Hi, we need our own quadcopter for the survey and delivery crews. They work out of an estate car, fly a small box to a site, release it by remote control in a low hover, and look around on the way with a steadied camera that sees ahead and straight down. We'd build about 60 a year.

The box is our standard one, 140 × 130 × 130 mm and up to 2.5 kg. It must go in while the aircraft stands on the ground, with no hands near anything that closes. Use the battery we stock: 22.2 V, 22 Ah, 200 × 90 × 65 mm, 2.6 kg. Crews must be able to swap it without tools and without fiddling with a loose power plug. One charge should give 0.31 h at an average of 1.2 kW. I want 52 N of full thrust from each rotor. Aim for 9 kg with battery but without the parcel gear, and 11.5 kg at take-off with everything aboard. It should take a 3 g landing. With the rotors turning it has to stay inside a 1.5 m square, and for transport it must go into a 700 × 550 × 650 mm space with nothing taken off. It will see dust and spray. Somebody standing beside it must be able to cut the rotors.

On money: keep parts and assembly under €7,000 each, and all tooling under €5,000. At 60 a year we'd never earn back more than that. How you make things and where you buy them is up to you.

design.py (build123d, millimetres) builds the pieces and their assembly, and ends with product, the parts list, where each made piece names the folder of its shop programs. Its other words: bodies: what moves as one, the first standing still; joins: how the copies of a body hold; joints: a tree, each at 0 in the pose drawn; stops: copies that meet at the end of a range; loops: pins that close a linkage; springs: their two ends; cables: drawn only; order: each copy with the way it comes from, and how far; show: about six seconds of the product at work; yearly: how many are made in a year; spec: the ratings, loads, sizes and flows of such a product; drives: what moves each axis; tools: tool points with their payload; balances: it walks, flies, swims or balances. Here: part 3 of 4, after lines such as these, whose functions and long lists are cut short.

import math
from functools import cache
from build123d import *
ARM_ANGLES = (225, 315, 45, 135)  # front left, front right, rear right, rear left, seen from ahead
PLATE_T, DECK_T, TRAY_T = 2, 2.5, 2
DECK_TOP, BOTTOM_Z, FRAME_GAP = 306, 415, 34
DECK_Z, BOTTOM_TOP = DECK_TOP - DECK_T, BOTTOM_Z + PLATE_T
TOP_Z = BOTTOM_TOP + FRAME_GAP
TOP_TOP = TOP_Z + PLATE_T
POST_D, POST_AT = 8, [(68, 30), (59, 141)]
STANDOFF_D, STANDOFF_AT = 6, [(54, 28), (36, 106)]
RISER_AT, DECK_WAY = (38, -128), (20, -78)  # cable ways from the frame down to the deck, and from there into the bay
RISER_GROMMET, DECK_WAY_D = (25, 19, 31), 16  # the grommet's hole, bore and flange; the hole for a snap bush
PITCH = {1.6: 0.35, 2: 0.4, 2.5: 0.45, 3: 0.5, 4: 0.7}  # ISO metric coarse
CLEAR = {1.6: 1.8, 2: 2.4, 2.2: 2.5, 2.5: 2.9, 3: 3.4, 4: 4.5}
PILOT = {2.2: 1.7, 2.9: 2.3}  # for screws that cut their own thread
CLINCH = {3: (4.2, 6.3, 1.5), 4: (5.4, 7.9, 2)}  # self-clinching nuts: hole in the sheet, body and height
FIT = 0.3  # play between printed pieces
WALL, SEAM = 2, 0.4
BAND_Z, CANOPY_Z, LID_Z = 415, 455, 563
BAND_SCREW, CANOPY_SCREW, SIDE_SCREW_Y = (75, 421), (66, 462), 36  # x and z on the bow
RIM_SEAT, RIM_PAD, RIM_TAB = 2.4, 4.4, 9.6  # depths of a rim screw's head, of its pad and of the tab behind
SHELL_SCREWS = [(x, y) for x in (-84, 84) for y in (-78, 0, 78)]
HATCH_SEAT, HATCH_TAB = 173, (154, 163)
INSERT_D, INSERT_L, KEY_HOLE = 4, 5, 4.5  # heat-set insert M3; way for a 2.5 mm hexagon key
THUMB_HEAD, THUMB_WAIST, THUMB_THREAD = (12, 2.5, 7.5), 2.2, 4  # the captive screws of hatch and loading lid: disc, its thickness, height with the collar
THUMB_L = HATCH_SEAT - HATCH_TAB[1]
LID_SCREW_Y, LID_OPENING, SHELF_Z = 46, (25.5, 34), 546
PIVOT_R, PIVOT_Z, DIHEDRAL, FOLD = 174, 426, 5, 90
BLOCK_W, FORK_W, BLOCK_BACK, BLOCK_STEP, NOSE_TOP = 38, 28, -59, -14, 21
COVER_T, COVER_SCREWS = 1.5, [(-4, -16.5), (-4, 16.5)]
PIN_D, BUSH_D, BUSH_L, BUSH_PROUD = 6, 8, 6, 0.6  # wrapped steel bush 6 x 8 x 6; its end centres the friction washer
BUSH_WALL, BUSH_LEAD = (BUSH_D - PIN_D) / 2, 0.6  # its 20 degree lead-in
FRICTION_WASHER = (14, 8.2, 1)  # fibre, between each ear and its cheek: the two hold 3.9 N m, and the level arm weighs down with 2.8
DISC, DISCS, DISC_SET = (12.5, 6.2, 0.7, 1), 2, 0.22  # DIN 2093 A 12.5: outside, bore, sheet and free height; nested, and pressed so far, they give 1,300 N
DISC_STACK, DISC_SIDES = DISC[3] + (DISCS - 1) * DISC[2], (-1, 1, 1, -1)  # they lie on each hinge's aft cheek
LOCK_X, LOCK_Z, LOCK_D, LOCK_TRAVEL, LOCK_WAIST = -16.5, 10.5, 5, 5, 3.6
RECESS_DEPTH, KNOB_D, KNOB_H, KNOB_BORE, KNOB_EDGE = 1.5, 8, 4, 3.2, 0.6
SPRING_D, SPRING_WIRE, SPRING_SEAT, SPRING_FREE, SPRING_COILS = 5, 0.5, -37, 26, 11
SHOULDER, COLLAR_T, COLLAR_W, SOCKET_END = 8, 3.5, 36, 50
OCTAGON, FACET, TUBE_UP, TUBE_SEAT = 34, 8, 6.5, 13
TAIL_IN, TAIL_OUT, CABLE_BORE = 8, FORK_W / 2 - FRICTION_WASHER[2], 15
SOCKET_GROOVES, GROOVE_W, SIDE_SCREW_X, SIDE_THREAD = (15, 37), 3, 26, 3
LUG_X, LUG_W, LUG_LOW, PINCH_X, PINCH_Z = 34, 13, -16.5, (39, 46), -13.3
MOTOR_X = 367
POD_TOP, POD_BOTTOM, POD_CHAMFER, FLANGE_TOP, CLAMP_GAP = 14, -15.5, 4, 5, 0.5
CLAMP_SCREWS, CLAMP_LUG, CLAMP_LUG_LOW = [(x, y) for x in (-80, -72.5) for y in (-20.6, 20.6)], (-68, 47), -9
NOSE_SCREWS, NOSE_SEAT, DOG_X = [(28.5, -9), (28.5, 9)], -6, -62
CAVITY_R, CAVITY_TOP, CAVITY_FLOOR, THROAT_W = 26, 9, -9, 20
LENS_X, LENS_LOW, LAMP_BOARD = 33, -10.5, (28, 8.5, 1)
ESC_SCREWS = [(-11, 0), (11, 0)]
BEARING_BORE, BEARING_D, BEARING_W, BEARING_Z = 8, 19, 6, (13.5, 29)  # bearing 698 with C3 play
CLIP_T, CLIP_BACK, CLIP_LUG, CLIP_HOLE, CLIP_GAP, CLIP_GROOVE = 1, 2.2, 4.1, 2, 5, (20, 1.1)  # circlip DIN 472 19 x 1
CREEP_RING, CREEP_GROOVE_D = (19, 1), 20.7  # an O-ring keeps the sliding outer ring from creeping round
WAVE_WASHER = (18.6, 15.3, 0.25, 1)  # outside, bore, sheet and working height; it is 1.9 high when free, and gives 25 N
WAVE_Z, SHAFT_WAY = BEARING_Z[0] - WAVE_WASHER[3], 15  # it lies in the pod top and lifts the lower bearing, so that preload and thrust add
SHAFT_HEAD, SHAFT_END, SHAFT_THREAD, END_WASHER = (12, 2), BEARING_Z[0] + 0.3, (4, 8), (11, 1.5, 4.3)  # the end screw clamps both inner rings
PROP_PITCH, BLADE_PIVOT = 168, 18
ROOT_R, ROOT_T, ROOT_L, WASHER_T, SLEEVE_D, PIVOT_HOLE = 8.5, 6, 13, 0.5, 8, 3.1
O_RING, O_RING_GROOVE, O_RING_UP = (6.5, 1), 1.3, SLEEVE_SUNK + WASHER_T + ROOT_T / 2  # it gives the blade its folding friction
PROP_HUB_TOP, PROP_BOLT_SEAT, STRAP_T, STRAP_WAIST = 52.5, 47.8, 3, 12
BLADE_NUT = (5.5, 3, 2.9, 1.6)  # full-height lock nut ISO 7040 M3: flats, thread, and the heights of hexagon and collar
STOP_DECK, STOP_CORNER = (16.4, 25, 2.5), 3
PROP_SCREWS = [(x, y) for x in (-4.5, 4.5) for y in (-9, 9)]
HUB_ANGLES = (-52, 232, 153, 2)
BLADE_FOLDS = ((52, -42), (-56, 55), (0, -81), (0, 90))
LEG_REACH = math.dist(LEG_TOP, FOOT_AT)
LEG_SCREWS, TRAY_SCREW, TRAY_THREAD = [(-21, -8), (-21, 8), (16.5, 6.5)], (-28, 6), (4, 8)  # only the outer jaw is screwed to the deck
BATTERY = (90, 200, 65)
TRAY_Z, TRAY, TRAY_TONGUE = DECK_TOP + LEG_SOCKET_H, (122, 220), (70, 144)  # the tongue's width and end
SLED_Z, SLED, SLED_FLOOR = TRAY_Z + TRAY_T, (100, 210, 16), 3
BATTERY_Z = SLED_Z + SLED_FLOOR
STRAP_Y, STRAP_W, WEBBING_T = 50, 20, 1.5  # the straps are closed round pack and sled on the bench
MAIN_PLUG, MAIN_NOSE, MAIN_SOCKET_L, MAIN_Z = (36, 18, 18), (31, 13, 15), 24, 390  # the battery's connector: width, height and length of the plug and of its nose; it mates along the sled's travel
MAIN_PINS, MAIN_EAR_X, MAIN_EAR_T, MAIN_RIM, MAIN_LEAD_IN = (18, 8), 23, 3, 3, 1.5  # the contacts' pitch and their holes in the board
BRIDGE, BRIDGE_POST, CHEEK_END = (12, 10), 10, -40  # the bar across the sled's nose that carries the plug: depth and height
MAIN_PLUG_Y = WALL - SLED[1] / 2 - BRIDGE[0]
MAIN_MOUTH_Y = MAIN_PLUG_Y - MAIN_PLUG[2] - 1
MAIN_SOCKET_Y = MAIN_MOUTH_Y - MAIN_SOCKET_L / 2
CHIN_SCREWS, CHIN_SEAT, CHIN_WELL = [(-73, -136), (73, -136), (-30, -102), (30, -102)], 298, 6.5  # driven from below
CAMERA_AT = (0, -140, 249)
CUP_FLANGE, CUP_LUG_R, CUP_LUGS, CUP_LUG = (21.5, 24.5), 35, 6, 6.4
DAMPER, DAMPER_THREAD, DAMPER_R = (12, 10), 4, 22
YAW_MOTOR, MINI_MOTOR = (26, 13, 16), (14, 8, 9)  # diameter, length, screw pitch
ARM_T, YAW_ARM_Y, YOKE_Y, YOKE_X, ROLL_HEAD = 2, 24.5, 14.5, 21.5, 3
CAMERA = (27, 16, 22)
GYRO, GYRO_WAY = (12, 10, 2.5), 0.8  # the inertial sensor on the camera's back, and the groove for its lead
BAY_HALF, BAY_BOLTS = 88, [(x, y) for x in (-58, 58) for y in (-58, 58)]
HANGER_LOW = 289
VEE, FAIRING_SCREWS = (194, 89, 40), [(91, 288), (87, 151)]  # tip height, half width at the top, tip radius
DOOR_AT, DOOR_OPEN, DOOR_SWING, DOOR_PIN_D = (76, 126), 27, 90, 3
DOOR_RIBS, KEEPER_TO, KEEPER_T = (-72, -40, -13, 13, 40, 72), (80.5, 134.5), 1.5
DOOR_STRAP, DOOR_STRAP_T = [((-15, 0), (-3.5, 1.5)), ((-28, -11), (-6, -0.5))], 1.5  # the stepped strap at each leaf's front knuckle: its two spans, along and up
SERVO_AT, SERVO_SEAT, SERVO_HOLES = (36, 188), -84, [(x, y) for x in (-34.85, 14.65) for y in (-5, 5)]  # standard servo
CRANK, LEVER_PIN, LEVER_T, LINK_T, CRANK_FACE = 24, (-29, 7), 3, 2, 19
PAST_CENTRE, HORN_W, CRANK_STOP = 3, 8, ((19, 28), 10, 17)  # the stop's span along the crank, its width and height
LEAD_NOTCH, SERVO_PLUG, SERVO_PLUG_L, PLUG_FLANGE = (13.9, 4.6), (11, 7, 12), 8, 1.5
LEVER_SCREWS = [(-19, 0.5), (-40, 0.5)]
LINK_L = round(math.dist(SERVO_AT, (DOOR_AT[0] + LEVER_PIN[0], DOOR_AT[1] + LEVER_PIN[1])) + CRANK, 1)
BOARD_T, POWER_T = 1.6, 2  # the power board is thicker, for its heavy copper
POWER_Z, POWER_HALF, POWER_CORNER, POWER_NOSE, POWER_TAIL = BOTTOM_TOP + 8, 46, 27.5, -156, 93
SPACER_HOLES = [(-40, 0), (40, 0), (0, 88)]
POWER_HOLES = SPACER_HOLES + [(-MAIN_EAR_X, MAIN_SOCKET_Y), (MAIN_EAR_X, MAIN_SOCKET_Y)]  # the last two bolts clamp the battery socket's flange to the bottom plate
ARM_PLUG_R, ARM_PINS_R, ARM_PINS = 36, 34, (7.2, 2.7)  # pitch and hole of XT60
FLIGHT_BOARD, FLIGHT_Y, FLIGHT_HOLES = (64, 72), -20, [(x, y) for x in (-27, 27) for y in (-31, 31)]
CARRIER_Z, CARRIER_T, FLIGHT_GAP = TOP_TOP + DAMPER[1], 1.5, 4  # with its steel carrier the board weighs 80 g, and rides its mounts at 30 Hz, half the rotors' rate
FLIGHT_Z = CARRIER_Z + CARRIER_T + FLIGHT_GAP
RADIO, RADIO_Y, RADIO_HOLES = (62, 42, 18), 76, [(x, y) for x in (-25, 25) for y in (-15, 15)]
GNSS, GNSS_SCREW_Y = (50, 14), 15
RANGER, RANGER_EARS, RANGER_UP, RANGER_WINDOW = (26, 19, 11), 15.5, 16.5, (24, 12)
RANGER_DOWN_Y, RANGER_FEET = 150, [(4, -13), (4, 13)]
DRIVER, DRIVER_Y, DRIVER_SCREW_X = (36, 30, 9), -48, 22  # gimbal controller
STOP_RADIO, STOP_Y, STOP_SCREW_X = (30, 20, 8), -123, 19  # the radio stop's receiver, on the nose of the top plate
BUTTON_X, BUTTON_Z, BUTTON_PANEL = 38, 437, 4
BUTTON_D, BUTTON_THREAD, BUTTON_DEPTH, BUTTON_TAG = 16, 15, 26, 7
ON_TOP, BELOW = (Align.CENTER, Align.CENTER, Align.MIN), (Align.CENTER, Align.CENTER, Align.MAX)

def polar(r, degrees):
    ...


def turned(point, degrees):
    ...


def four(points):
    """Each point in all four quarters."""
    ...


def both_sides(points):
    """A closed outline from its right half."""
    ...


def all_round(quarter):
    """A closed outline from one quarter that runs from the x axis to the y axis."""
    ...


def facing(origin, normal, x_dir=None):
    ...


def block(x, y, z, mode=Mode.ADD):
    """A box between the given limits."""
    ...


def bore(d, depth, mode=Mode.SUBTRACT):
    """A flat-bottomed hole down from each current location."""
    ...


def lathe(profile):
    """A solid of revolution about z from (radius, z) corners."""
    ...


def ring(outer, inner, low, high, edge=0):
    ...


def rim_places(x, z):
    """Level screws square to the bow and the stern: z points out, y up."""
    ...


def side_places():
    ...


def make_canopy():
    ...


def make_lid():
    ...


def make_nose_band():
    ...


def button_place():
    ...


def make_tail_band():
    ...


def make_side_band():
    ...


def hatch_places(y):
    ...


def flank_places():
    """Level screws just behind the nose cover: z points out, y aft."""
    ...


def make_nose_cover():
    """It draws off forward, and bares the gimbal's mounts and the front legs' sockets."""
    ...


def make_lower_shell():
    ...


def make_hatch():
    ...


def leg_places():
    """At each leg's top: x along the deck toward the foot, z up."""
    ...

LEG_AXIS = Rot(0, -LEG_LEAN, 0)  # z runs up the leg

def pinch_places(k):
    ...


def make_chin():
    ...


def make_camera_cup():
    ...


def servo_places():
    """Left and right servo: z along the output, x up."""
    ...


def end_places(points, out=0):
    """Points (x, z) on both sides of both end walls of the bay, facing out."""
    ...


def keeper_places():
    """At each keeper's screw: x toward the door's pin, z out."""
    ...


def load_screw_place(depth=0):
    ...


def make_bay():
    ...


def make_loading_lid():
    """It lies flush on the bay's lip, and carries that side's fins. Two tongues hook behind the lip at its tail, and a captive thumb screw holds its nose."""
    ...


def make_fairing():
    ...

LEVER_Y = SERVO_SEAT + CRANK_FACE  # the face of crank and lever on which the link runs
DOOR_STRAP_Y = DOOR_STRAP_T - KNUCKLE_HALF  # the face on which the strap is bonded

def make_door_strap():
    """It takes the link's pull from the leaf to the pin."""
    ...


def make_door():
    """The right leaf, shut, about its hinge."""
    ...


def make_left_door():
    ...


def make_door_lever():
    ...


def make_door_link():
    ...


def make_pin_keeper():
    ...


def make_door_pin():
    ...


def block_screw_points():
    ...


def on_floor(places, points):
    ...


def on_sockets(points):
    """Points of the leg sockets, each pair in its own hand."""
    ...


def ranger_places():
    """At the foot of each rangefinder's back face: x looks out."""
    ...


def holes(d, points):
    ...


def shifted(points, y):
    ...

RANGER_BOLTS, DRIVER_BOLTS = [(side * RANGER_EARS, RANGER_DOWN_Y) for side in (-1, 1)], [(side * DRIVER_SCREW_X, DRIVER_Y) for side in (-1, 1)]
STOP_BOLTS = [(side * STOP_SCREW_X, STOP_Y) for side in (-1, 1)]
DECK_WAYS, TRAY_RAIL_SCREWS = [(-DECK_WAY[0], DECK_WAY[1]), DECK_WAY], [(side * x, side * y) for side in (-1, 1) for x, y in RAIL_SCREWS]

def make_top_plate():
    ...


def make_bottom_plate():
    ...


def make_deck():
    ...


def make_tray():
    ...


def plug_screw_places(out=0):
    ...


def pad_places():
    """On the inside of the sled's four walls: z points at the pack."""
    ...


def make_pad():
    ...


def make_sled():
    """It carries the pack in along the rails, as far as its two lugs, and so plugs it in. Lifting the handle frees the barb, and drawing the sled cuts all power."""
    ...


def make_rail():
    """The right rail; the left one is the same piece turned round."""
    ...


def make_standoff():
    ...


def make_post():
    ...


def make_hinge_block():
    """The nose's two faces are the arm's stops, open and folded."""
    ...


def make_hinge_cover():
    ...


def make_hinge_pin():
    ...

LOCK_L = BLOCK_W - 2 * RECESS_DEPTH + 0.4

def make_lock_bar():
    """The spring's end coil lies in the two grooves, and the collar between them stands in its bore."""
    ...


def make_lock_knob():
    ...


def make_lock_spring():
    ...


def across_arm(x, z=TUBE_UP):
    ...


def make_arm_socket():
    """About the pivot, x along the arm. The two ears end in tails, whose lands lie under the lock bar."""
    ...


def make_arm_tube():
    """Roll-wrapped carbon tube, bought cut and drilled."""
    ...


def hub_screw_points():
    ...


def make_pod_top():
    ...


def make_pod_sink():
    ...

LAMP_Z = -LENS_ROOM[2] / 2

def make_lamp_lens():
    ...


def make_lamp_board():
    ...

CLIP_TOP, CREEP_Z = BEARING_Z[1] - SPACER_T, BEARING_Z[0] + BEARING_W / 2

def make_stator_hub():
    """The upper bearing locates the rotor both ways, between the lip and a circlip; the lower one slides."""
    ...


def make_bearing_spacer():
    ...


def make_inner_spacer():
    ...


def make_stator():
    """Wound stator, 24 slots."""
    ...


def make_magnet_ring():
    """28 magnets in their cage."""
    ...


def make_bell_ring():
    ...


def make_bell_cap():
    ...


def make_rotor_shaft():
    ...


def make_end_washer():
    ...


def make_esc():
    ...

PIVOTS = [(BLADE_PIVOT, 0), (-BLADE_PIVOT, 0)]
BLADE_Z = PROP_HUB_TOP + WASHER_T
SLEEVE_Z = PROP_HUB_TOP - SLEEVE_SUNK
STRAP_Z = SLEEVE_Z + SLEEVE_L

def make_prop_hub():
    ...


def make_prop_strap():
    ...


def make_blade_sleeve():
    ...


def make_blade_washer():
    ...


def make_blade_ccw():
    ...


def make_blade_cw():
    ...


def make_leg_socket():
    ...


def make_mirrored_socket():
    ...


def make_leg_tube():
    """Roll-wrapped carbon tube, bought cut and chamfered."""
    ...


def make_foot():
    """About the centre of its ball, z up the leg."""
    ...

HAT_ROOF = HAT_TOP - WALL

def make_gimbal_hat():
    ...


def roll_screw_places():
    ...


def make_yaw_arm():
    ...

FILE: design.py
def make_roll_yoke():
    inner = [(YOKE_X, 0), (YOKE_X, YOKE_Y - 5), (YOKE_X - 5, YOKE_Y)]
    outer = [(YOKE_X + ARM_T, 0), (YOKE_X + ARM_T, YOKE_Y - 4.2), (YOKE_X - 4.2, YOKE_Y + ARM_T)]
    radius = MINI_MOTOR[0] / 2
    with BuildPart() as yoke:
        with BuildSketch():
            Polygon(*both_sides(outer), align=None)
            Polygon(*both_sides(inner), align=None, mode=Mode.SUBTRACT)
        extrude(amount=radius, both=True)
        with Locations(*[facing((side * (YOKE_X + ARM_T), 0, 0), (side, 0, 0), (0, 1, 0)) for side in (-1, 1)]):
            bore(2 * radius, ARM_T, Mode.ADD)
        with Locations(facing((0, YOKE_Y + ARM_T + 2, 0), (0, 1, 0))):
            bore(2 * radius + 2.4, ARM_T + 2, Mode.ADD)
            bore(2 * radius + 0.3, 2)
            bore(3.5, ARM_T + 2)
        with Locations(facing((YOKE_X + ARM_T, 0, 0), (1, 0, 0), (0, 1, 0))):
            bore(3.5, ARM_T)
            with PolarLocations(MINI_MOTOR[2] / 2, 2):
                bore(CLEAR[1.6], ARM_T)
        with Locations(facing((YOKE_X - 2, YOKE_Y - 2, 0), (1, 1, 0))):
            Cylinder(1.5, 8, mode=Mode.SUBTRACT)
        with Locations(facing((-YOKE_X - ARM_T, 0, 0), (-1, 0, 0))):
            bore(2.2, ARM_T)
    return yoke.part


def gimbal_stator(size, thread):
    """Base at z = 0, with the winding and the angle sensor above it."""
    d, length, pitch = size
    with BuildPart() as stator:
        Cylinder(d / 2, 3, align=ON_TOP)
        Cylinder(d / 2 - 1.6, length - 3.2, align=ON_TOP)
        Cylinder(d / 9, length, align=ON_TOP, mode=Mode.SUBTRACT)
        with PolarLocations(pitch / 2, 2):
            Cylinder(thread / 2, 4, align=ON_TOP, mode=Mode.SUBTRACT)
    return stator.part


def gimbal_rotor(size, thread=0):
    d, length, pitch = size
    with BuildPart() as rotor:
        add(lathe([(d / 9, length), (d / 9, length - 3.1), (d / 2 - 1.5, length - 3.1), (d / 2 - 1.5, 3.1), (d / 2, 3.1), (d / 2, length)]))
        if thread:
            with Locations((-pitch / 2, 0, length), (pitch / 2, 0, length)):
                bore(thread, 3.1)
    return rotor.part


def make_camera():
    width, depth, height = CAMERA
    with BuildPart() as camera:
        with BuildSketch(Plane.XZ):
            RectangleRounded(width, height, 4)
        extrude(amount=depth / 2, both=True)
        fillet(camera.edges().filter_by(Plane.XZ), 1.5)
        with Locations(facing((width / 2 + 2, 0, 0), (1, 0, 0))):  # seat of the pitch motor's bell
            bore(MINI_MOTOR[0] + 1.8, 2, Mode.ADD)
            bore(MINI_MOTOR[0] + 0.1, 2)
        block((width / 2 - GYRO_WAY, width / 2), (-GYRO_WAY, depth / 2), (-GYRO_WAY / 2, GYRO_WAY / 2), Mode.SUBTRACT)
        with Locations(facing((0.5 - YOKE_X, 0, 0), (-1, 0, 0))):
            bore(12, YOKE_X - width / 2, Mode.ADD)
            bore(2.06, 6)
        with Locations(facing((0, -depth / 2 - 2, 0), (0, -1, 0))):
            bore(9, 2, Mode.ADD)
            bore(6, 1)
    return camera.part


def make_camera_glass():
    return lathe([(0, 0), (3, 0), (3, 0.4), (0, 0.9)])


# ---------------------------------------------------------------- avionics

def power_outline():
    a, b = POWER_HALF, POWER_CORNER
    return both_sides([(b, POWER_NOSE), (b, -a), (a, -b), (a, b), (b, a), (b, POWER_TAIL)])


def bare_board(outline, mounts, plugs=(), thickness=BOARD_T):
    with BuildPart() as board:
        with BuildSketch():
            Polygon(*outline, align=None)
            holes(3.2, mounts)
            for d, points in plugs:
                holes(d, points)
        extrude(amount=thickness, dir=(0, 0, 1))
    return board.part


def make_power_board():
    main = [(side * MAIN_PINS[0] / 2, MAIN_SOCKET_Y) for side in (-1, 1)]
    arms = [turned((ARM_PINS_R, side * ARM_PINS[0] / 2), angle) for angle in ARM_ANGLES for side in (-1, 1)]
    return bare_board(power_outline(), POWER_HOLES, [(MAIN_PINS[1], main), (ARM_PINS[1], arms)], POWER_T)

def flight_outline():
    return all_round([(FLIGHT_BOARD[0] / 2, FLIGHT_BOARD[1] / 2)])


def make_flight_board():
    return bare_board(flight_outline(), FLIGHT_HOLES)


def make_carrier():
    with BuildPart() as carrier:
        with BuildSketch():
            RectangleRounded(*FLIGHT_BOARD, 4)
            holes(CLEAR[3], FLIGHT_HOLES)
        extrude(amount=CARRIER_T)
    return carrier.part


def case(size, radius=3):
    with BuildPart() as part:
        with BuildSketch():
            RectangleRounded(*size[:2], radius)
        extrude(amount=size[2])
        chamfer(part.edges().group_by(Axis.Z)[-1], 0.8)
    return part.part


def make_radio():
    with BuildPart() as radio:
        add(case(RADIO))
        with Locations((0, 0, RADIO[2])):
            with GridLocations(5, 0, 7, 1):
                Box(2.5, RADIO[1], 6, mode=Mode.SUBTRACT)
        with Locations(*[Pos(x, y) * Rot(180, 0, 0) for x, y in RADIO_HOLES]):
            bore(3, 6)
    return radio.part


def make_antenna():
    return lathe([(0, 0), (4, 0), (4, 14), (3.2, 16), (2.6, 58), (1.5, 60), (0, 60)])


def make_gnss():
    with BuildPart() as puck:
        Cylinder(GNSS[0] / 2, GNSS[1], align=ON_TOP)
        fillet(puck.edges().sort_by(Axis.Z)[-1], 3)
        with Locations(*[Pos(0, y) * Rot(180, 0, 0) for y in (-GNSS_SCREW_Y, GNSS_SCREW_Y)]):
            bore(3, 7)
    return puck.part


def eared_case(size, ears):
    with BuildPart() as part:
        add(case(size, 2))
        with BuildSketch():
            SlotCenterToCenter(2 * ears, 6)
            holes(CLEAR[2.2], [(-ears, 0), (ears, 0)])
        extrude(amount=2)
    return part.part


def make_rangefinder():
    with BuildPart() as ranger:
        add(eared_case(RANGER, RANGER_EARS))
        with Locations((-6, 0, RANGER[2] + 2), (6, 0, RANGER[2] + 2)):
            bore(10, 2, Mode.ADD)
            bore(8, 1)
    return ranger.part


def make_ranger_bracket():
    with BuildPart() as bracket:
        block((-5, 0), (-19, 19), (0, RANGER_UP + 7))
        block((0, 8), (-19, 19), (0, 6.5))
        with Locations(facing((0, 0, RANGER_UP), (1, 0, 0), (0, 1, 0))):
            bore(8, 5)
            with Locations((-RANGER_EARS, 0), (RANGER_EARS, 0)):
                bore(PILOT[2.2], 5)
        with Locations(*[(x, y, 6.5) for x, y in RANGER_FEET]):
            bore(PILOT[2.2], 6.5)
    return bracket.part


def make_battery():
    with BuildPart() as battery:
        Box(*BATTERY, align=ON_TOP)
        fillet(battery.edges(), 4)
    return battery.part


def make_battery_strap():
    """Its foot is the roof of its channel in the sled."""
    height = SLED_FLOOR - WEBBING_T - FIT + BATTERY[2]
    with BuildPart() as strap:
        for grow, mode in ((WEBBING_T, Mode.ADD), (0, Mode.SUBTRACT)):
            with BuildSketch(Plane.XZ) as loop:
                with Locations((0, height / 2)):
                    Rectangle(BATTERY[0] + 2 * grow, height + 2 * grow)
                fillet(loop.vertices().group_by(Axis.Y)[-1], 4 + grow)
            extrude(amount=STRAP_W / 2, both=True, mode=mode)
    return strap.part


def keyed(width, height):
    """The section of an XT plug: two corners are cut off, so that it goes in one way only."""
    with BuildSketch() as section:
        Rectangle(width, height)
        chamfer(section.vertices().group_by(Axis.X)[0], height / 3.5)
    return section.sketch


def xt_socket(width, height, length):
    with BuildPart() as socket:
        extrude(keyed(width, height), amount=length)
        extrude(Plane.XY.offset(length - 8) * keyed(width - 2, height - 2), amount=8, mode=Mode.SUBTRACT)
    return socket.part


def xt_plug(width, height, length):
    with BuildPart() as plug:
        extrude(keyed(width, height), amount=length)
        extrude(keyed(width - 2 + PLUG_GRIP, height - 2 + PLUG_GRIP), amount=-7.5)
    return plug.part


XT60, PLUG_L, PLUG_GRIP = (15.6, 8.2, 16), 14, 0.04  # AMASS XT60


def make_battery_socket():
    """About the middle of its mouth, which faces aft. It hangs through the bottom plate from its flange, and its two pins stand in the power board."""
    (width, height, _), middle, (pitch, hole) = MAIN_PLUG, -MAIN_SOCKET_L / 2, MAIN_PINS
    seat, top = BOTTOM_TOP - MAIN_Z, POWER_Z - MAIN_Z
    with BuildPart() as socket:
        with BuildSketch(Plane((0, middle, -height / 2))):
            RectangleRounded(width, MAIN_SOCKET_L, 1)
        extrude(amount=top + height / 2)
        with BuildSketch(Plane((0, middle, seat))):
            RectangleRounded(width + 2 * MAIN_RIM, MAIN_SOCKET_L + 2 * MAIN_RIM, MAIN_RIM)
            SlotCenterToCenter(2 * MAIN_EAR_X, 8)
            holes(3.2, [(-MAIN_EAR_X, 0), (MAIN_EAR_X, 0)])
        extrude(amount=top - seat)
        with Locations((-pitch / 2, middle, top), (pitch / 2, middle, top)):
            Cylinder(hole / 2 - 0.1, POWER_T + 1.5, align=ON_TOP)
        extrude(Plane.XZ * keyed(*MAIN_NOSE[:2]), amount=MAIN_NOSE[2], mode=Mode.SUBTRACT)
        loft([Plane.XZ * keyed(*[size + 2 * MAIN_LEAD_IN for size in MAIN_NOSE[:2]]), Plane.XZ.offset(2 * MAIN_LEAD_IN) * keyed(*MAIN_NOSE[:2])], mode=Mode.SUBTRACT)
    return socket.part


def make_battery_plug():
    """About the middle of its back, which is screwed to the sled's bridge. The leads leave it downward."""
    width, height, length = MAIN_PLUG
    with BuildPart() as plug:
        with BuildSketch(Plane.XZ):
            RectangleRounded(width, height, 1)
        extrude(amount=length)
        with BuildSketch(Plane.XZ):
            SlotCenterToCenter(2 * MAIN_EAR_X, BRIDGE[1])
            holes(CLEAR[3], [(-MAIN_EAR_X, 0), (MAIN_EAR_X, 0)])
        extrude(amount=MAIN_EAR_T)
        extrude(Plane.XZ.offset(length) * keyed(*[size + PLUG_GRIP for size in MAIN_NOSE[:2]]), amount=MAIN_NOSE[2])
        with Locations(*[facing((side * MAIN_PINS[0] / 2, -length - MAIN_NOSE[2], 0), (0, -1, 0)) for side in (-1, 1)]):
            bore(MAIN_PINS[1], MAIN_NOSE[2])
    return plug.part


def make_servo_socket():
    """It snaps into the deck from above; z points down."""
    width, height, _ = SERVO_PLUG
    behind = PLUG_FLANGE + DECK_T
    with BuildPart() as socket:
        Box(width + 3, height + 3, PLUG_FLANGE, align=ON_TOP)
        with BuildSketch(Plane.YZ):
            Polygon(*both_sides([(height / 2 + 0.55, behind), (height / 2 - 0.2, behind + 2.5)]), align=None)
        extrude(amount=2, both=True)
        extrude(keyed(width - 2, height - 2), amount=SERVO_PLUG[2], mode=Mode.SUBTRACT)
        add(xt_socket(*SERVO_PLUG))
    return socket.part


def make_button():
    """Its three tags are the common, the run contact and the stop contact."""
    r = BUTTON_D / 2
    with BuildPart() as button:
        add(lathe([(0, 2.3), (r - 2, 2.3), (r - 2, 2), (r + 0.2, 2), (r + 1, 1.2), (r + 1, 0), (r, 0), (r, -BUTTON_THREAD), (r - 1, -BUTTON_THREAD), (r - 1, -BUTTON_DEPTH), (0, -BUTTON_DEPTH)]))
        with Locations((0, 0, -BUTTON_DEPTH)):
            with GridLocations(4, 0, 3, 1):
                Box(0.5, 2.8, BUTTON_TAG, align=BELOW)
    return button.part


def make_servo_case():
    """Standard servo, 40.4 x 20; the ears' underside is at z = 0."""
    with BuildPart() as servo:
        block((-30.3, 10.1), (-10, 10), (-26.7, 10))
        fillet(servo.edges().filter_by(Axis.Z), 1)
        with BuildSketch():
            with Locations((-10.1, 0)):
                RectangleRounded(54.5, 20, 1.6)
            holes(3.4, SERVO_HOLES)
        extrude(amount=2.5)
        with Locations((0, 0, 11.6)):
            bore(13, 2, Mode.ADD)
            bore(6, 2)
    return servo.part


def make_servo_horn():
    """The 25-tooth output with its aluminium arm."""
    with BuildPart() as horn:
        add(lathe([(0, 9.6), (2.95, 9.6), (2.95, 12), (6, 12), (6, 17), (2.7, 17), (2.7, 18.3), (0, 18.3)]))
        with BuildSketch(Plane.XY.offset(14)):
            with Locations((CRANK / 2, 0)):
                SlotCenterToCenter(CRANK, HORN_W)
        extrude(amount=3)
        with Locations((CRANK, 0, CRANK_FACE)):
            bore(7, 3, Mode.ADD)
            bore(3, 5)
    return horn.part


# ---------------------------------------------------------------- standard parts

CAP_HEADS, BUTTON_HEADS = {1.6: (3, 1.5), 2: (3.8, 1.5), 2.5: (4.5, 2), 3: (5.5, 2.5), 4: (7, 3)}, {2.5: (4.7, 1.4, 1.5), 3: (5.7, 1.65, 2), 4: (7.6, 2.2, 2.5)}


def screw(d, length, head, key, depth, point=0):
    """A shank under a head of (radius, z) corners, with a hexagon socket."""
    tip = [(0.2, -length), (d / 2, point - length)] if point else [(0.38 * d, -length), (d / 2, 0.12 * d - length)]
    with BuildPart() as part:
        add(lathe([(0, -length), *tip, (d / 2, 0), *head, (0, head[-1][1])]))
        with BuildSketch(Plane.XY.offset(head[-1][1])):
            RegularPolygon(key / 2, 6, major_radius=False)
        extrude(amount=-depth, mode=Mode.SUBTRACT)
    return part.part


@cache
def standard(name):
    """ISO 4762, 7380 and 4026 screws, and pan-head screws for plastics, by name."""
    kind, size = name.split()
    d, length = map(float, size.lstrip("M").split("x"))
    if kind == "ISO4762":
        r = CAP_HEADS[d][0] / 2
        return screw(d, length, [(r, 0), (r, 0.9 * d), (0.92 * r, d)], CAP_HEADS[d][1], 0.55 * d)
    if kind == "ISO7380":
        across, high, key = BUTTON_HEADS[d]
        return screw(d, length, [(across / 2, 0), (across / 2, 0.15 * high), (0.45 * across, 0.4 * high), (0.36 * across, 0.7 * high), (0.22 * across, high)], key * 0.9, 0.6 * high)
    if kind == "ISO4026":
        return screw(d, length - 0.3, [(d / 2 - 0.2, 0.3)], d / 2, 2).translate((0, 0, -0.3))
    return screw(d, length, [(0.95 * d, 0), (0.95 * d, 0.48 * d), (0.63 * d, 0.83 * d)], 0.7 * d, 0.5 * d, 0.8 * d)


def nut(flats, d, high, collar=0):
    with BuildPart() as part:
        with BuildSketch():
            RegularPolygon(flats / 2, 6, major_radius=False)
        extrude(amount=high)
        if collar:
            add(lathe([(0, high), (flats / 2 - 0.15, high), (flats / 2 - 0.55, high + collar), (0, high + collar)]))
        Cylinder(d / 2, 4 * (high + collar), mode=Mode.SUBTRACT)
    return part.part


def make_shoulder_screw():
    shoulder = LINK_T + 0.4
    with BuildPart() as part:
        add(lathe([(0, -3), (1.5, -3), (1.5, 0), (2, 0), (2, shoulder), (3.5, shoulder), (3.5, shoulder + 3), (0, shoulder + 3)]))
        with BuildSketch(Plane.XY.offset(shoulder + 3)):
            RegularPolygon(1, 6, major_radius=False)
        extrude(amount=-2, mode=Mode.SUBTRACT)
    return part.part


def make_roll_screw():
    """ISO 7046 M1.6 x 5."""
    with BuildPart() as part:
        add(lathe([(0, -5), (0.6, -5), (0.8, -4.8), (0.8, 0.8 - ROLL_HEAD / 2), (ROLL_HEAD / 2, 0), (0, 0)]))
        for angle in (0, 90):
            Box(1.6, 0.4, 0.6, rotation=(0, 0, angle), align=BELOW, mode=Mode.SUBTRACT)
    return part.part


def make_thumb_screw():
    (d, thick, high), waist = THUMB_HEAD, THUMB_L
    end = -waist - THUMB_THREAD
    with BuildPart() as part:
        add(lathe([(0, end), (1.2, end), (1.5, end + 0.3), (1.5, -waist), (THUMB_WAIST / 2, -waist), (THUMB_WAIST / 2, 0), (d / 4, 0), (d / 4, high - thick), (d / 2, high - thick), (d / 2, high), (0, high)]))
        with Locations((0, 0, high - thick / 2)):
            with PolarLocations(d / 2, 24):
                Box(0.6, 0.6, thick, rotation=(0, 0, 45), mode=Mode.SUBTRACT)
    return part.part


def make_damper():
    with BuildPart() as damper:
        d, high = DAMPER
        add(lathe([(0, 0), (d / 2, 0), (d / 2, 1), (d / 2 - 1, high / 2), (d / 2, high - 1), (d / 2, high), (0, high)]))
        with Locations(Pos(0, 0, high), Rot(180, 0, 0)):
            bore(3, DAMPER_THREAD)
    return damper.part


def make_bush():
    lead = BUSH_LEAD * math.tan(math.radians(20))
    with BuildPart() as bush:
        Cylinder(BUSH_D / 2, BUSH_L, align=ON_TOP)
        chamfer(bush.edges().filter_by(GeomType.CIRCLE), BUSH_LEAD, lead, reference=bush.faces().filter_by(GeomType.CYLINDER)[0])
        Cylinder(PIN_D / 2, 3 * BUSH_L, mode=Mode.SUBTRACT)
        chamfer(bush.edges().filter_by(GeomType.CIRCLE).filter_by(lambda e: abs(e.radius - PIN_D / 2) < 0.01), 0.2 * BUSH_WALL)
        with Locations((0, -BUSH_D / 2, 0)):
            Box(0.1 + 0.008 * BUSH_D, BUSH_D, 3 * BUSH_L, mode=Mode.SUBTRACT)  # the joint
    return bush.part


def make_disc_spring():
    """Unloaded, with its outer edge on z = 0."""
    outer, inner, sheet, high = DISC
    return lathe([(outer / 2, 0), (outer / 2, sheet), (inner / 2, high), (inner / 2, high - sheet)])


def make_circlip():
    """As it lies in its groove, with the gap at -y."""
    outer = CLIP_GROOVE[0] / 2
    reach = outer - CLIP_LUG + CLIP_HOLE
    turn = math.degrees(math.asin((CLIP_GAP / 2 + CLIP_HOLE) / reach))
    with BuildPart() as clip:
        with BuildSketch():
            Circle(outer + CLIP_BACK)
            holes(2 * outer - 1.6 * CLIP_BACK, [(0, -0.2 * CLIP_BACK)])
            with Locations(Rot(0, 0, turn) * Pos(-CLIP_GAP / 4, -outer)):
                Rectangle(2 * CLIP_HOLE + CLIP_GAP / 2, 2 * CLIP_LUG)
            mirror(about=Plane.YZ)
            Circle(outer, mode=Mode.INTERSECT)
            Rectangle(CLIP_GAP, 2 * outer, align=(Align.CENTER, Align.MAX), mode=Mode.SUBTRACT)
            holes(CLIP_HOLE, [polar(reach, side * turn - 90) for side in (-1, 1)])
        extrude(amount=CLIP_T)
    return clip.part


def make_wave_washer():
    """Three waves, at the working height."""
    outer, inner, sheet, high = WAVE_WASHER
    rims = [Edge.make_spline([(*polar(d / 2, angle), (high - sheet) * (1 + polar(1, 3 * angle)[0]) / 2) for angle in range(0, 360, 10)], periodic=True) for d in (inner, outer)]
    with BuildPart() as washer:
        extrude(Face.make_surface_from_curves(*rims), amount=sheet, dir=(0, 0, 1))
    return washer.part


def o_ring(inner, cord):
    with BuildPart() as part:
        Torus((inner + cord) / 2, cord / 2)
    return part.part


def make_snap_bush(hole, wall):
    """Its flange lies on the wall, and its barb behind it."""
    r = hole / 2
    return lathe([(r - 1.2, 1), (r + 1.5, 1), (r + 1.5, 0), (r, 0), (r, -wall), (r + 0.35, -wall), (r - 0.4, -wall - 1.2), (r - 1.2, -wall - 1.2)])


def make_grommet():
    """The plate lies under z = 0; the flanges are 2 thick."""
    hole, inner, flange = RISER_GROMMET
    with BuildPart() as grommet:
        with Locations((0, 0, 1), (0, 0, -PLATE_T - 1)):
            Cylinder(flange / 2, 2)
        fillet(grommet.edges(), 0.8)
        Cylinder(hole / 2, PLATE_T, align=BELOW)
        Cylinder(inner / 2, 16, mode=Mode.SUBTRACT)
    return grommet.part


def clinch_nut(d):
    hole, across, high = CLINCH[d]
    return lathe([(d / 2, -0.9), (hole / 2, -0.9), (hole / 2, 0), (across / 2, 0), (across / 2, high), (d / 2, high)])


# ---------------------------------------------------------------- where everything stands

FLIP = Rot(180, 0, 0)
HINGES = [Rot(0, 0, angle) * Pos(PIVOT_R, 0, PIVOT_Z) for angle in ARM_ANGLES]
ARMS = [hinge * Rot(0, -DIHEDRAL, 0) for hinge in HINGES]
PODS = [arm * Pos(MOTOR_X, 0, TUBE_UP) for arm in ARMS]
ROTORS = [pod * Rot(0, 0, hub - arm) for pod, hub, arm in zip(PODS, HUB_ANGLES, ARM_ANGLES)]
BLADES = [[rotor * Rot(0, 0, 180 * j) * Pos(BLADE_PIVOT, 0, BLADE_Z) * Rot(0, 0, fold) for j, fold in enumerate(folds)] for rotor, folds in zip(ROTORS, BLADE_FOLDS)]
LEGS = leg_places()
GIMBAL = Pos(*CAMERA_AT)
YAW_SEAT, ROLL_SEAT, PITCH_SEAT = GIMBAL * Pos(0, 0, HAT_ROOF) * FLIP, GIMBAL * facing((0, YAW_ARM_Y, 0), (0, -1, 0), (1, 0, 0)), GIMBAL * facing((YOKE_X, 0, 0), (-1, 0, 0), (0, 1, 0))
RANGERS = [place * facing((0, 0, RANGER_UP), (1, 0, 0), (0, 1, 0)) for place in ranger_places()] + [Pos(0, RANGER_DOWN_Y, DECK_Z) * FLIP]
ARM_PLUGS = [Rot(0, 0, angle) * across_arm(ARM_PLUG_R, POWER_Z + POWER_T + XT60[1] / 2).location for angle in ARM_ANGLES]
AFT_CHEEKS = [hinge * facing((0, side * BLOCK_W / 2, 0), (0, side, 0)) for hinge, side in zip(HINGES, DISC_SIDES)]
SERVO_PLUGS = [Pos(x, y, DECK_TOP + PLUG_FLANGE) * FLIP for x, y in DECK_WAYS]
SIDES = (-1, 1)
DOORS = [Rot(0, 0, 90 - 90 * side) * Pos(DOOR_AT[0], 0, DOOR_AT[1]) * Rot(0, -DOOR_OPEN, 0) for side in SIDES]


def linkage(opening_angle):
    """Right door at that angle: the lever's pin, the crank's pin (both x, z) and the crank's angle."""
    pin = tuple(a + b for a, b in zip(DOOR_AT, turned(LEVER_PIN, opening_angle)))
    span = math.dist(SERVO_AT, pin)
    toward = math.degrees(math.atan2(pin[1] - SERVO_AT[1], pin[0] - SERVO_AT[0])) % 360
    angle = toward - math.degrees(math.acos(max((span ** 2 + CRANK ** 2 - LINK_L ** 2) / (2 * span * CRANK), -1)))
    return pin, tuple(a + b for a, b in zip(SERVO_AT, polar(CRANK, angle))), angle


LEVER_AT, CRANK_AT, CRANK_ANGLE = linkage(DOOR_OPEN)
CRANK_RANGE = [round(linkage(0)[2] - CRANK_ANGLE - PAST_CENTRE, 1), round(linkage(DOOR_SWING)[2] - CRANK_ANGLE, 1)]
CRANK_SHUT = tuple(a + b for a, b in zip(SERVO_AT, polar(CRANK, CRANK_ANGLE + CRANK_RANGE[0])))


def in_bay(side, y, start, end):
    """A place at start (x, z), with x toward end and z toward the tail."""
    return facing((side * start[0], y, start[1]), (0, 1, 0), (side * (end[0] - start[0]), 0, end[1] - start[1]))


def each(frames, *places):
    return [frame * (place if isinstance(place, Location) else Pos(*place)) for frame in frames for place in places]


def copies(piece, places):
    return [place * piece for place in places]


def over(points, z):
    return [Pos(x, y, z) for x, y in points]


def under(points, z):
    return [Pos(x, y, z) * FLIP for x, y in points]


def flanks(x, half, z):
    return [facing((x, side * half, z), (0, side, 0)) for side in SIDES]


# Screws are stainless A2-70, the blade bolts black 12.9, the knobs' screws red aluminium. Every metal thread without a lock nut is set with medium threadlocker, save the three thumb screws.
SCREWS = {
    "Block screw": "ISO7380 M3x8", "Standoff screw": "ISO7380 M3x8", "Post screw": "ISO7380 M4x10", "Pivot screw": "ISO7380 M4x6", "Knob screw": "ISO7380 M3x10",
    "Cover screw": "ISO7380 M2.5x5", "Tube screw": "ISO7380 M3x5", "Pinch screw": "ISO4762 M2.5x12", "Clamp screw": "ISO4762 M3x12", "Nose screw": "ISO4762 M3x12",
    "Dog screw": "ISO4026 M3x5", "Controller screw": "ISO4762 M3x12", "Stator screw": "ISO4762 M3x10", "Hub screw": "ISO7380 M3x16",
    "Blade bolt": "ISO4762 M3x20", "Socket screw": "ISO7380 M3x8", "Shaft screw": "ISO7380 M4x8", "Leg pinch screw": "ISO4762 M3x20", "Tray screw": "ISO7380 M4x8",
    "Shell screw": "ISO7380 M3x8", "Chin screw": "ISO7380 M3x10", "Rail screw": "TAPPING 2.9x9.5", "Rim screw": "TAPPING 2.2x6.5", "Lid screw": "TAPPING 2.2x9.5",
    "Cup screw": "TAPPING 2.2x9.5", "Damper screw": "ISO7380 M3x5", "Yaw screw": "ISO4762 M2x5", "Gimbal screw": "ISO4762 M1.6x5", "Bay bolt": "ISO4762 M4x20",
    "Fairing screw": "TAPPING 2.2x6.5", "Keeper screw": "TAPPING 2.2x6.5", "Lever screw": "TAPPING 2.2x9.5", "Servo screw": "TAPPING 2.9x9.5", "Board bolt": "ISO7380 M3x18",
    "Radio screw": "ISO7380 M3x6", "Receiver screw": "ISO7380 M3x8", "Sensor screw": "TAPPING 2.2x6.5", "Bracket screw": "TAPPING 2.2x6.5",
    "Flank screw": "TAPPING 2.2x6.5", "Mount screw": "ISO7380 M3x6", "Deck bolt": "ISO4762 M2x8", "Carrier screw": "ISO7380 M3x10", "Plug screw": "TAPPING 2.9x9.5",
}


def screws(name, places):
    return copies(standard(SCREWS[name]), places)


if __name__ == "__main__":
    rim_screws = each(rim_places(*BAND_SCREW) + side_places() + rim_places(*CANOPY_SCREW), (0, 0, -RIM_SEAT))
    gimbal_dampers = shifted(four([polar(DAMPER_R, 45)]), CAMERA_AT[1])
    flight_dampers, radio_screws = shifted(FLIGHT_HOLES, FLIGHT_Y), shifted(RADIO_HOLES, RADIO_Y)
    lever_screws = [tuple(a + b for a, b in zip(DOOR_AT, turned(p, DOOR_OPEN))) for p in LEVER_SCREWS]
    levers, door_straps = ([door * Pos(0, side * (y - thick * (side < 0)), 0) * Rot(90, 0, 0) for door, side in zip(DOORS, SIDES)] for y, thick in ((LEVER_Y, LEVER_T), (DOOR_STRAP_Y, DOOR_STRAP_T)))
    keepers = keeper_places()
    on_bearings = [(0, 0, z) for z in BEARING_Z]
    assembly = Compound(children=[
        Pos(0, 0, DECK_Z) * make_deck(),  # Deck-1
        Pos(0, 0, BOTTOM_Z) * make_bottom_plate(),  # Bottom plate-1
        Pos(0, 0, TOP_Z) * make_top_plate(),  # Top plate-1
        *copies(make_post(), over(four(POST_AT), DECK_TOP)),  # Post
        *screws("Post screw", under(four(POST_AT), DECK_Z) + over(four(POST_AT), BOTTOM_TOP)),  # Post screw
        *copies(make_standoff(), over(four(STANDOFF_AT), BOTTOM_TOP)),  # Standoff
        *screws("Standoff screw", under(four(STANDOFF_AT), BOTTOM_Z) + over(four(STANDOFF_AT), TOP_TOP)),  # Standoff screw
        *copies(make_hinge_block(), HINGES),  # Hinge block
        *screws("Block screw", under(block_screw_points(), BOTTOM_Z) + over(block_screw_points(), TOP_TOP)),  # Block screw
        *copies(make_hinge_cover(), each(HINGES, (0, 0, NOSE_TOP))),  # Hinge cover
        *screws("Cover screw", each(HINGES, *over(COVER_SCREWS, NOSE_TOP + COVER_T))),  # Cover screw
        *copies(make_hinge_pin(), each(AFT_CHEEKS, (0, 0, -BLOCK_W))),  # Hinge pin
        *copies(make_disc_spring(), each(AFT_CHEEKS, *[(0, 0, k * DISC[2]) for k in range(DISCS)])),  # Disc spring
        *screws("Pivot screw", each(AFT_CHEEKS, Pos(0, 0, -BLOCK_W) * FLIP, (0, 0, DISC_STACK - DISC_SET))),  # Pivot screw
        *copies(make_lock_bar(), each(HINGES, flanks(LOCK_X, -LOCK_L / 2, LOCK_Z)[1])),  # Lock bar
        *copies(make_lock_knob(), each(HINGES, *flanks(LOCK_X, LOCK_L / 2, LOCK_Z))),  # Lock knob
        *screws("Knob screw", each(HINGES, *flanks(LOCK_X, LOCK_L / 2 + KNOB_H, LOCK_Z))),  # Knob screw
        *copies(make_lock_spring(), each(HINGES, across_arm(SPRING_SEAT, LOCK_Z).location)),  # Lock spring
        *copies(make_arm_socket(), ARMS),  # Arm socket
        *copies(make_bush(), each(ARMS, *flanks(0, TAIL_OUT + BUSH_PROUD - BUSH_L, 0))),  # Hinge bush
        *copies(ring(*FRICTION_WASHER[:2], 0, FRICTION_WASHER[2]), each(ARMS, *flanks(0, TAIL_OUT, 0))),  # Friction washer
        *screws("Tube screw", each(ARMS, *flanks(SIDE_SCREW_X, OCTAGON / 2, TUBE_UP))),  # Tube screw
        *screws("Pinch screw", [arm * flanks(x, LUG_W / 2, PINCH_Z)[1] for arm in ARMS for x in PINCH_X]),  # Pinch screw
        *copies(make_snap_bush(CABLE_BORE, TUBE_SEAT - SHOULDER), each(ARMS, across_arm(TUBE_SEAT).location)),  # Cable bush
        *copies(make_arm_tube(), each(ARMS, across_arm(TUBE_SEAT).location)),  # Arm tube
        *copies(make_pod_top(), PODS),  # Pod top
        *copies(make_pod_sink(), PODS),  # Pod sink
        *screws("Clamp screw", each(PODS, *over(CLAMP_SCREWS, FLANGE_TOP))),  # Clamp screw
        *screws("Nose screw", each(PODS, *under(NOSE_SCREWS, NOSE_SEAT))),  # Nose screw
        *screws("Dog screw", each(PODS, (DOG_X, 0, OCTAGON / 2))),  # Dog screw
        *copies(make_esc(), PODS),  # Speed controller
        *screws("Controller screw", each(PODS, *under(ESC_SCREWS, POD_BOTTOM))),  # Controller screw
        *copies(make_lamp_lens(), PODS),  # Lamp lens
        *copies(make_lamp_board(), each(PODS, across_arm(LENS_X, LAMP_Z).location)),  # Lamp board
        *copies(make_stator_hub(), PODS),  # Stator hub
        *screws("Stator screw", each(PODS, *under(hub_screw_points(), CAVITY_TOP))),  # Stator screw
        *copies(make_stator(), PODS),  # Stator
        *copies(ring(BEARING_D, 12, 0, BEARING_W, 0.3), each(PODS, *on_bearings)),  # Bearing outer ring
        *copies(ring(11.5, BEARING_BORE, 0, BEARING_W), each(PODS, *on_bearings)),  # Bearing inner ring
        *copies(make_bearing_spacer(), PODS),  # Bearing spacer
        *copies(make_circlip(), each(PODS, (0, 0, CLIP_TOP - CLIP_T))),  # Bearing circlip
        *copies(o_ring(*CREEP_RING), each(PODS, (0, 0, CREEP_Z))),  # Creep ring
        *copies(make_wave_washer(), each(PODS, (0, 0, WAVE_Z))),  # Wave washer
        *copies(make_inner_spacer(), ROTORS),  # Inner spacer
        *copies(make_bell_cap(), ROTORS),  # Bell cap
        *copies(make_bell_ring(), ROTORS),  # Bell ring
        *copies(make_magnet_ring(), ROTORS),  # Magnet ring
        *copies(make_rotor_shaft(), ROTORS),  # Rotor shaft
        *copies(make_end_washer(), each(ROTORS, (0, 0, BEARING_Z[0] - END_WASHER[1]))),  # End washer
        *screws("Shaft screw", each(ROTORS, Pos(0, 0, BEARING_Z[0] - END_WASHER[1]) * FLIP)),  # Shaft screw
        *copies(make_prop_hub(), ROTORS),  # Propeller hub
        *screws("Hub screw", each(ROTORS, *over(PROP_SCREWS, PROP_HUB_TOP + STOP_DECK[2]))),  # Hub screw
        *copies(make_prop_strap(), each(ROTORS, (0, 0, STRAP_Z))),  # Hub strap
        *screws("Blade bolt", each(ROTORS, *under(PIVOTS, PROP_BOLT_SEAT))),  # Blade bolt
        *copies(nut(*BLADE_NUT), each(ROTORS, *over(PIVOTS, STRAP_Z + STRAP_T))),  # Blade nut
        *copies(make_blade_sleeve(), each(ROTORS, *over(PIVOTS, SLEEVE_Z))),  # Blade sleeve
        *copies(o_ring(*O_RING), each(ROTORS, *over(PIVOTS, SLEEVE_Z + O_RING_UP))),  # Friction ring
        *copies(make_blade_washer(), each(ROTORS, *over(PIVOTS, PROP_HUB_TOP), *over(PIVOTS, BLADE_Z + ROOT_T))),  # Blade washer
        *copies(make_blade_ccw(), BLADES[0] + BLADES[2]),  # Blade CCW
        *copies(make_blade_cw(), BLADES[1] + BLADES[3]),  # Blade CW
        *copies(make_leg_socket(), LEGS[1::2]),  # Leg socket
        *copies(make_mirrored_socket(), LEGS[::2]),  # Mirrored leg socket
        *screws("Socket screw", under(on_sockets(LEG_SCREWS), DECK_Z)),  # Socket screw
        *screws("Leg pinch screw", [place for k in range(4) for place in pinch_places(k)]),  # Leg pinch screw
        *copies(make_leg_tube(), each(LEGS, LEG_AXIS)),  # Leg tube
        *copies(make_foot(), each(LEGS, LEG_AXIS * Pos(0, 0, -LEG_REACH))),  # Foot
        Pos(0, 0, TRAY_Z) * make_tray(),  # Battery tray-1
        *screws("Tray screw", over(on_sockets([TRAY_SCREW]), SLED_Z)),  # Tray screw
        *copies(make_rail(), [Pos(0, 0, SLED_Z) * Rot(0, 0, turn) for turn in (180, 0)]),  # Battery rail
        *screws("Rail screw", under(TRAY_RAIL_SCREWS, TRAY_Z)),  # Rail screw
        Pos(0, 0, SLED_Z) * make_sled(),  # Battery sled-1
        *copies(make_pad(), pad_places()),  # Foam pad
        Pos(0, 0, BATTERY_Z) * make_battery(),  # Battery-1
        *copies(make_battery_strap(), over([(0, side * STRAP_Y) for side in SIDES], SLED_Z + WEBBING_T + FIT)),  # Battery strap
        Pos(0, 0, POWER_Z) * make_power_board(),  # Power board-1

        *copies(ring(6, 3.2, 0, POWER_Z - BOTTOM_TOP), over(SPACER_HOLES, BOTTOM_TOP)),  # Board spacer
        *screws("Board bolt", under(POWER_HOLES, BOTTOM_Z)),  # Board bolt
        *copies(nut(5.5, 3, 2.4, 1.6), over(POWER_HOLES, POWER_Z + POWER_T)),  # Board nut
        *copies(xt_socket(*XT60), ARM_PLUGS),  # Arm power socket
        *copies(xt_plug(*XT60[:2], PLUG_L), each(ARM_PLUGS, (0, 0, XT60[2]))),  # Arm power plug
        Pos(0, MAIN_MOUTH_Y, MAIN_Z) * make_battery_socket(),  # Battery socket-1
        Pos(0, MAIN_PLUG_Y, MAIN_Z) * make_battery_plug(),  # Battery plug-1
        *screws("Plug screw", plug_screw_places(MAIN_EAR_T)),  # Plug screw
        Pos(0, FLIGHT_Y, FLIGHT_Z) * make_flight_board(),  # Flight board-1
        Pos(0, FLIGHT_Y, CARRIER_Z) * make_carrier(),  # Board carrier-1
        *copies(ring(6, 3.2, 0, FLIGHT_GAP), over(flight_dampers, CARRIER_Z + CARRIER_T)),  # Carrier spacer
        *screws("Carrier screw", over(flight_dampers, FLIGHT_Z + BOARD_T)),  # Carrier screw
        *copies(make_damper(), over(flight_dampers, TOP_TOP) + over(gimbal_dampers, DECK_Z - DAMPER[1])),  # Damper
        *screws("Damper screw", under(flight_dampers, TOP_Z) + under(gimbal_dampers, CAMERA_AT[2] + HAT_ROOF)),  # Damper screw
        *screws("Mount screw", over(gimbal_dampers, DECK_TOP)),  # Mount screw
        Pos(0, RADIO_Y, TOP_TOP) * make_radio(),  # Radio-1
        *copies(make_antenna(), over([(-24, RADIO_Y - 12), (24, RADIO_Y - 12)], TOP_TOP + RADIO[2])),  # Antenna
        *screws("Radio screw", under(radio_screws, TOP_Z)),  # Radio screw
        Pos(0, 0, SHELF_Z + 2.5) * make_gnss(),  # Satellite receiver-1
        *screws("Receiver screw", under([(0, -GNSS_SCREW_Y), (0, GNSS_SCREW_Y)], SHELF_Z)),  # Receiver screw
        *copies(make_ranger_bracket(), ranger_places()),  # Sensor bracket
        *screws("Bracket screw", under(on_floor(ranger_places(), RANGER_FEET), BOTTOM_Z)),  # Bracket screw
        *copies(make_rangefinder(), RANGERS),  # Rangefinder
        Pos(0, DRIVER_Y, DECK_TOP) * eared_case(DRIVER, DRIVER_SCREW_X),  # Gimbal controller-1
        Pos(0, STOP_Y, TOP_TOP) * eared_case(STOP_RADIO, STOP_SCREW_X),  # Stop receiver-1
        *screws("Sensor screw", each(RANGERS[:3], (-RANGER_EARS, 0, 2), (RANGER_EARS, 0, 2))),  # Sensor screw
        *screws("Deck bolt", under(RANGER_BOLTS, DECK_Z - 2) + over(DRIVER_BOLTS, DECK_TOP + 2) + over(STOP_BOLTS, TOP_TOP + 2)),  # Deck bolt
        *copies(nut(4, 2, 1.6), over(RANGER_BOLTS, DECK_TOP) + under(DRIVER_BOLTS, DECK_Z) + under(STOP_BOLTS, TOP_Z)),  # Deck nut
        Pos(*CAMERA_AT[:2], DECK_TOP) * make_snap_bush(DECK_WAY_D, DECK_T),  # Deck bush-1
        *copies(make_servo_socket(), SERVO_PLUGS),  # Servo socket
        *copies(xt_plug(*SERVO_PLUG[:2], SERVO_PLUG_L), each(SERVO_PLUGS, (0, 0, SERVO_PLUG[2]))),  # Servo plug
        Pos(*RISER_AT, BOTTOM_TOP) * make_grommet(),  # Riser grommet-1
        button_place() * make_button(),  # Safety button-1
        button_place() * Pos(0, 0, -BUTTON_PANEL - 3) * nut(BUTTON_D + 2, BUTTON_D, 3),  # Button nut-1
        Pos() * make_lower_shell(),  # Lower shell-1
        *copies(ring(INSERT_D, 3, -INSERT_L, 0), under(SHELL_SCREWS, DECK_TOP) + hatch_places(HATCH_TAB[1]) + hatch_places(HATCH_SEAT) + [load_screw_place(THUMB_L), load_screw_place()]),  # Insert
        *screws("Shell screw", under(SHELL_SCREWS, DECK_Z)),  # Shell screw
        Pos() * make_nose_cover(),  # Nose cover-1
        *screws("Flank screw", each(flank_places(), (0, 0, -RIM_SEAT))),  # Flank screw
        Pos() * make_hatch(),  # Battery hatch-1
        *copies(make_thumb_screw(), hatch_places(HATCH_SEAT) + [load_screw_place()]),  # Hatch screw
        Pos() * make_nose_band(),  # Nose band-1
        Pos() * make_tail_band(),  # Tail band-1
        *copies(make_side_band(), [Rot(0, 0, 180), Rot(0, 0, 0)]),  # Side band
        Pos() * make_canopy(),  # Canopy-1
        *screws("Rim screw", rim_screws),  # Rim screw
        Pos() * make_lid(),  # Canopy lid-1
        *screws("Lid screw", over([(0, -LID_SCREW_Y), (0, LID_SCREW_Y)], LID_Z + 2.5)),  # Lid screw
        Pos() * make_chin(),  # Chin-1
        *copies(clinch_nut(3), over(CHIN_SCREWS, DECK_TOP)),  # Chin nut
        *screws("Chin screw", under(CHIN_SCREWS, CHIN_SEAT)),  # Chin screw
        GIMBAL * make_gimbal_hat(),  # Gimbal hat-1
        GIMBAL * make_camera_cup(),  # Camera cup-1
        *screws("Cup screw", each([GIMBAL], *under([polar(CUP_LUG_R, k * 360 / CUP_LUGS) for k in range(CUP_LUGS)], CUP_FLANGE[0]))),  # Cup screw
        YAW_SEAT * gimbal_stator(YAW_MOTOR, 2),  # Yaw stator-1
        YAW_SEAT * gimbal_rotor(YAW_MOTOR, 2),  # Yaw rotor-1
        *screws("Yaw screw", each([YAW_SEAT], *under([(-YAW_MOTOR[2] / 2, 0), (YAW_MOTOR[2] / 2, 0)], -WALL), *over([(-YAW_MOTOR[2] / 2, 0), (YAW_MOTOR[2] / 2, 0)], YAW_MOTOR[1] + 3))),  # Yaw screw
        GIMBAL * make_yaw_arm(),  # Yaw arm-1
        ROLL_SEAT * gimbal_stator(MINI_MOTOR, 1.6),  # Roll stator-1
        ROLL_SEAT * gimbal_rotor(MINI_MOTOR),  # Roll rotor-1
        GIMBAL * make_roll_yoke(),  # Roll yoke-1
        PITCH_SEAT * gimbal_stator(MINI_MOTOR, 1.6),  # Pitch stator-1
        PITCH_SEAT * gimbal_rotor(MINI_MOTOR),  # Pitch rotor-1
        *copies(make_roll_screw(), each([GIMBAL], *roll_screw_places())),  # Roll screw
        *screws("Gimbal screw", each([PITCH_SEAT], *under([(-MINI_MOTOR[2] / 2, 0), (MINI_MOTOR[2] / 2, 0)], -ARM_T))),  # Gimbal screw
        GIMBAL * across_arm(-YOKE_X - ARM_T, 0).location * lathe([(0, 0), (1, 0), (1, 5.8), (0.8, 6), (0, 6)]),  # Pitch pin-1
        GIMBAL * make_camera(),  # Camera-1
        GIMBAL * facing((0, -CAMERA[1] / 2 - 1, 0), (0, -1, 0)) * make_camera_glass(),  # Camera lens-1
        GIMBAL * facing((0, CAMERA[1] / 2, 0), (0, 1, 0), (1, 0, 0)) * case(GYRO, 1),  # Camera gyro-1
        Pos() * make_bay(),  # Cargo bay-1
        Pos() * make_loading_lid(),  # Loading lid-1
        *copies(clinch_nut(4), over(BAY_BOLTS, DECK_TOP)),  # Press nut
        *screws("Bay bolt", under(BAY_BOLTS, HANGER_LOW)),  # Bay bolt
        *copies(make_fairing(), each([Rot(0, 0, 0), Rot(0, 0, 180)], (0, -BAY_HALF, 0))),  # Bay fairing
        *screws("Fairing screw", end_places(FAIRING_SCREWS, WALL)),  # Fairing screw
        DOORS[0] * make_left_door(),  # Left door-1
        DOORS[1] * make_door(),  # Door-1
        *copies(make_door_strap(), door_straps),  # Door strap
        *copies(make_door_pin(), [Pos(side * DOOR_AT[0], 0, DOOR_AT[1]) * Rot(90, 0, 0) for side in SIDES]),  # Door pin
        *copies(make_pin_keeper(), keepers),  # Pin keeper
        *screws("Keeper screw", each(keepers, (0, 0, KEEPER_T))),  # Keeper screw
        *copies(make_door_lever(), levers),  # Door lever
        *screws("Lever screw", [facing((side * x, LEVER_Y, z), (0, 1, 0)) for side in SIDES for x, z in lever_screws]),  # Lever screw
        *copies(make_servo_case(), servo_places()),  # Servo case
        *screws("Servo screw", each(servo_places(), *over(SERVO_HOLES, 2.5))),  # Servo screw
        *copies(make_servo_horn(), [in_bay(side, SERVO_SEAT, SERVO_AT, CRANK_AT) for side in SIDES]),  # Servo horn
        *copies(make_door_link(), [in_bay(side, LEVER_Y + 0.2, CRANK_AT, LEVER_AT) for side in SIDES]),  # Door link
        *copies(make_shoulder_screw(), [facing((side * x, LEVER_Y, z), (0, 1, 0)) for side in SIDES for x, z in (CRANK_AT, LEVER_AT)]),  # Link screw
    ])


# ---------------------------------------------------------------- the product

def names(piece, *numbers):
    return [f"{piece}-{n}" for n in numbers]


def run(piece, first, last):
    return names(piece, *range(first, last + 1))


def of(k, piece, count=1):
    """The copies of a piece that belong to arm or leg k."""
    return run(piece, k * count + 1, (k + 1) * count)


def spot(frame, *point):
    return [round(v, 4) for v in (frame * Pos(*point)).position]


def way(frame, *direction):
    return [round(v, 6) for v in (frame * Pos(*direction)).position - frame.position]


def put(which, direction=None, travel=30, frame=Location(), **more):
    step = {"put": [which] if isinstance(which, str) else which, **more}
    return {**step, "from": way(frame, *direction), "travel": travel} if direction else step


def group(name, *steps):
    return {"group": name, "steps": list(steps)}


def pair(which, frame, travel=20):
    """Two copies that come from opposite sides."""
    return [put(name, (0, side, 0), travel, frame) for name, side in zip(which, SIDES)]


def thread(d, start, end, male=False, pitch=None):
    return {"male": male, "d": d, "pitch": pitch or PITCH[d], "from": list(start), "to": list(end)}


def made(folder, material, finish, **more):
    return {"folder": folder, "material": material, "finish": finish, **more}


def bought(name, material, finish, grams, **more):
    return {"bought": name, "material": material, "finish": finish, "grams": grams, **more}


UP, DOWN, OUT, AHEAD, ASTERN = (0, 0, 1), (0, 0, -1), (1, 0, 0), (0, -1, 0), (0, 1, 0)
AL6061, AL7075 = "aluminium 6061-T6", "aluminium 7075-T6"
BLACK, RED, SHELL, MATT, CARBON = "#1d1d1f anodised", "#b4141e anodised", "#303033 plastic", "#191b1a plastic", "#222324 plastic"
SERVO = "hobby servo standard 60 g, digital, 180 deg, 2 N m, with aluminium horn 24 mm"
MOTOR_UNIT = "frameless brushless outrunner motor 5614, 24 slots, 28 poles, 280 KV, 22.2 V, 1.2 N m, 55 A peak"
YAW_TORQUE, MINI_TORQUE = 0.02, 0.004  # N m, lasting, inside the shut cup
YAW_UNIT = f"brushless gimbal motor 2204, 12 V, hollow shaft, two ball bearings, magnetic encoder, {YAW_TORQUE} N m"
MINI_UNIT = f"brushless gimbal motor 1104, 12 V, hollow shaft, two ball bearings, magnetic encoder, {MINI_TORQUE} N m"
CAMERA_UNIT, BUTTON_UNIT = "camera module 2K, 12 V 2 W, with trunnions", "panel push button 16 mm, latching, flush, changeover, 3 A"
RADIO_UNIT = "2.4 GHz control and video link, air unit, 12 V 5 W, with two antennas"


def motor_threads(size, d, start, end):
    return [thread(d, (side * size[2] / 2, 0, start), (side * size[2] / 2, 0, end)) for side in SIDES]


PIECES = {
    "Deck": made("deck", AL6061, BLACK), "Bottom plate": made("bottom_plate", AL6061, BLACK), "Top plate": made("top_plate", AL6061, BLACK), "Battery tray": made("tray", AL6061, BLACK),
    "Battery sled": made("sled", "PA12", MATT), "Battery rail": made("rail", "PA12", MATT), "Foam pad": made("foam_pad", "foam", "black rubber"), "Board carrier": made("carrier", "stainless steel 304", "stainless steel"),
    "Post": made("post", AL6061, RED), "Standoff": made("standoff", AL6061, RED),
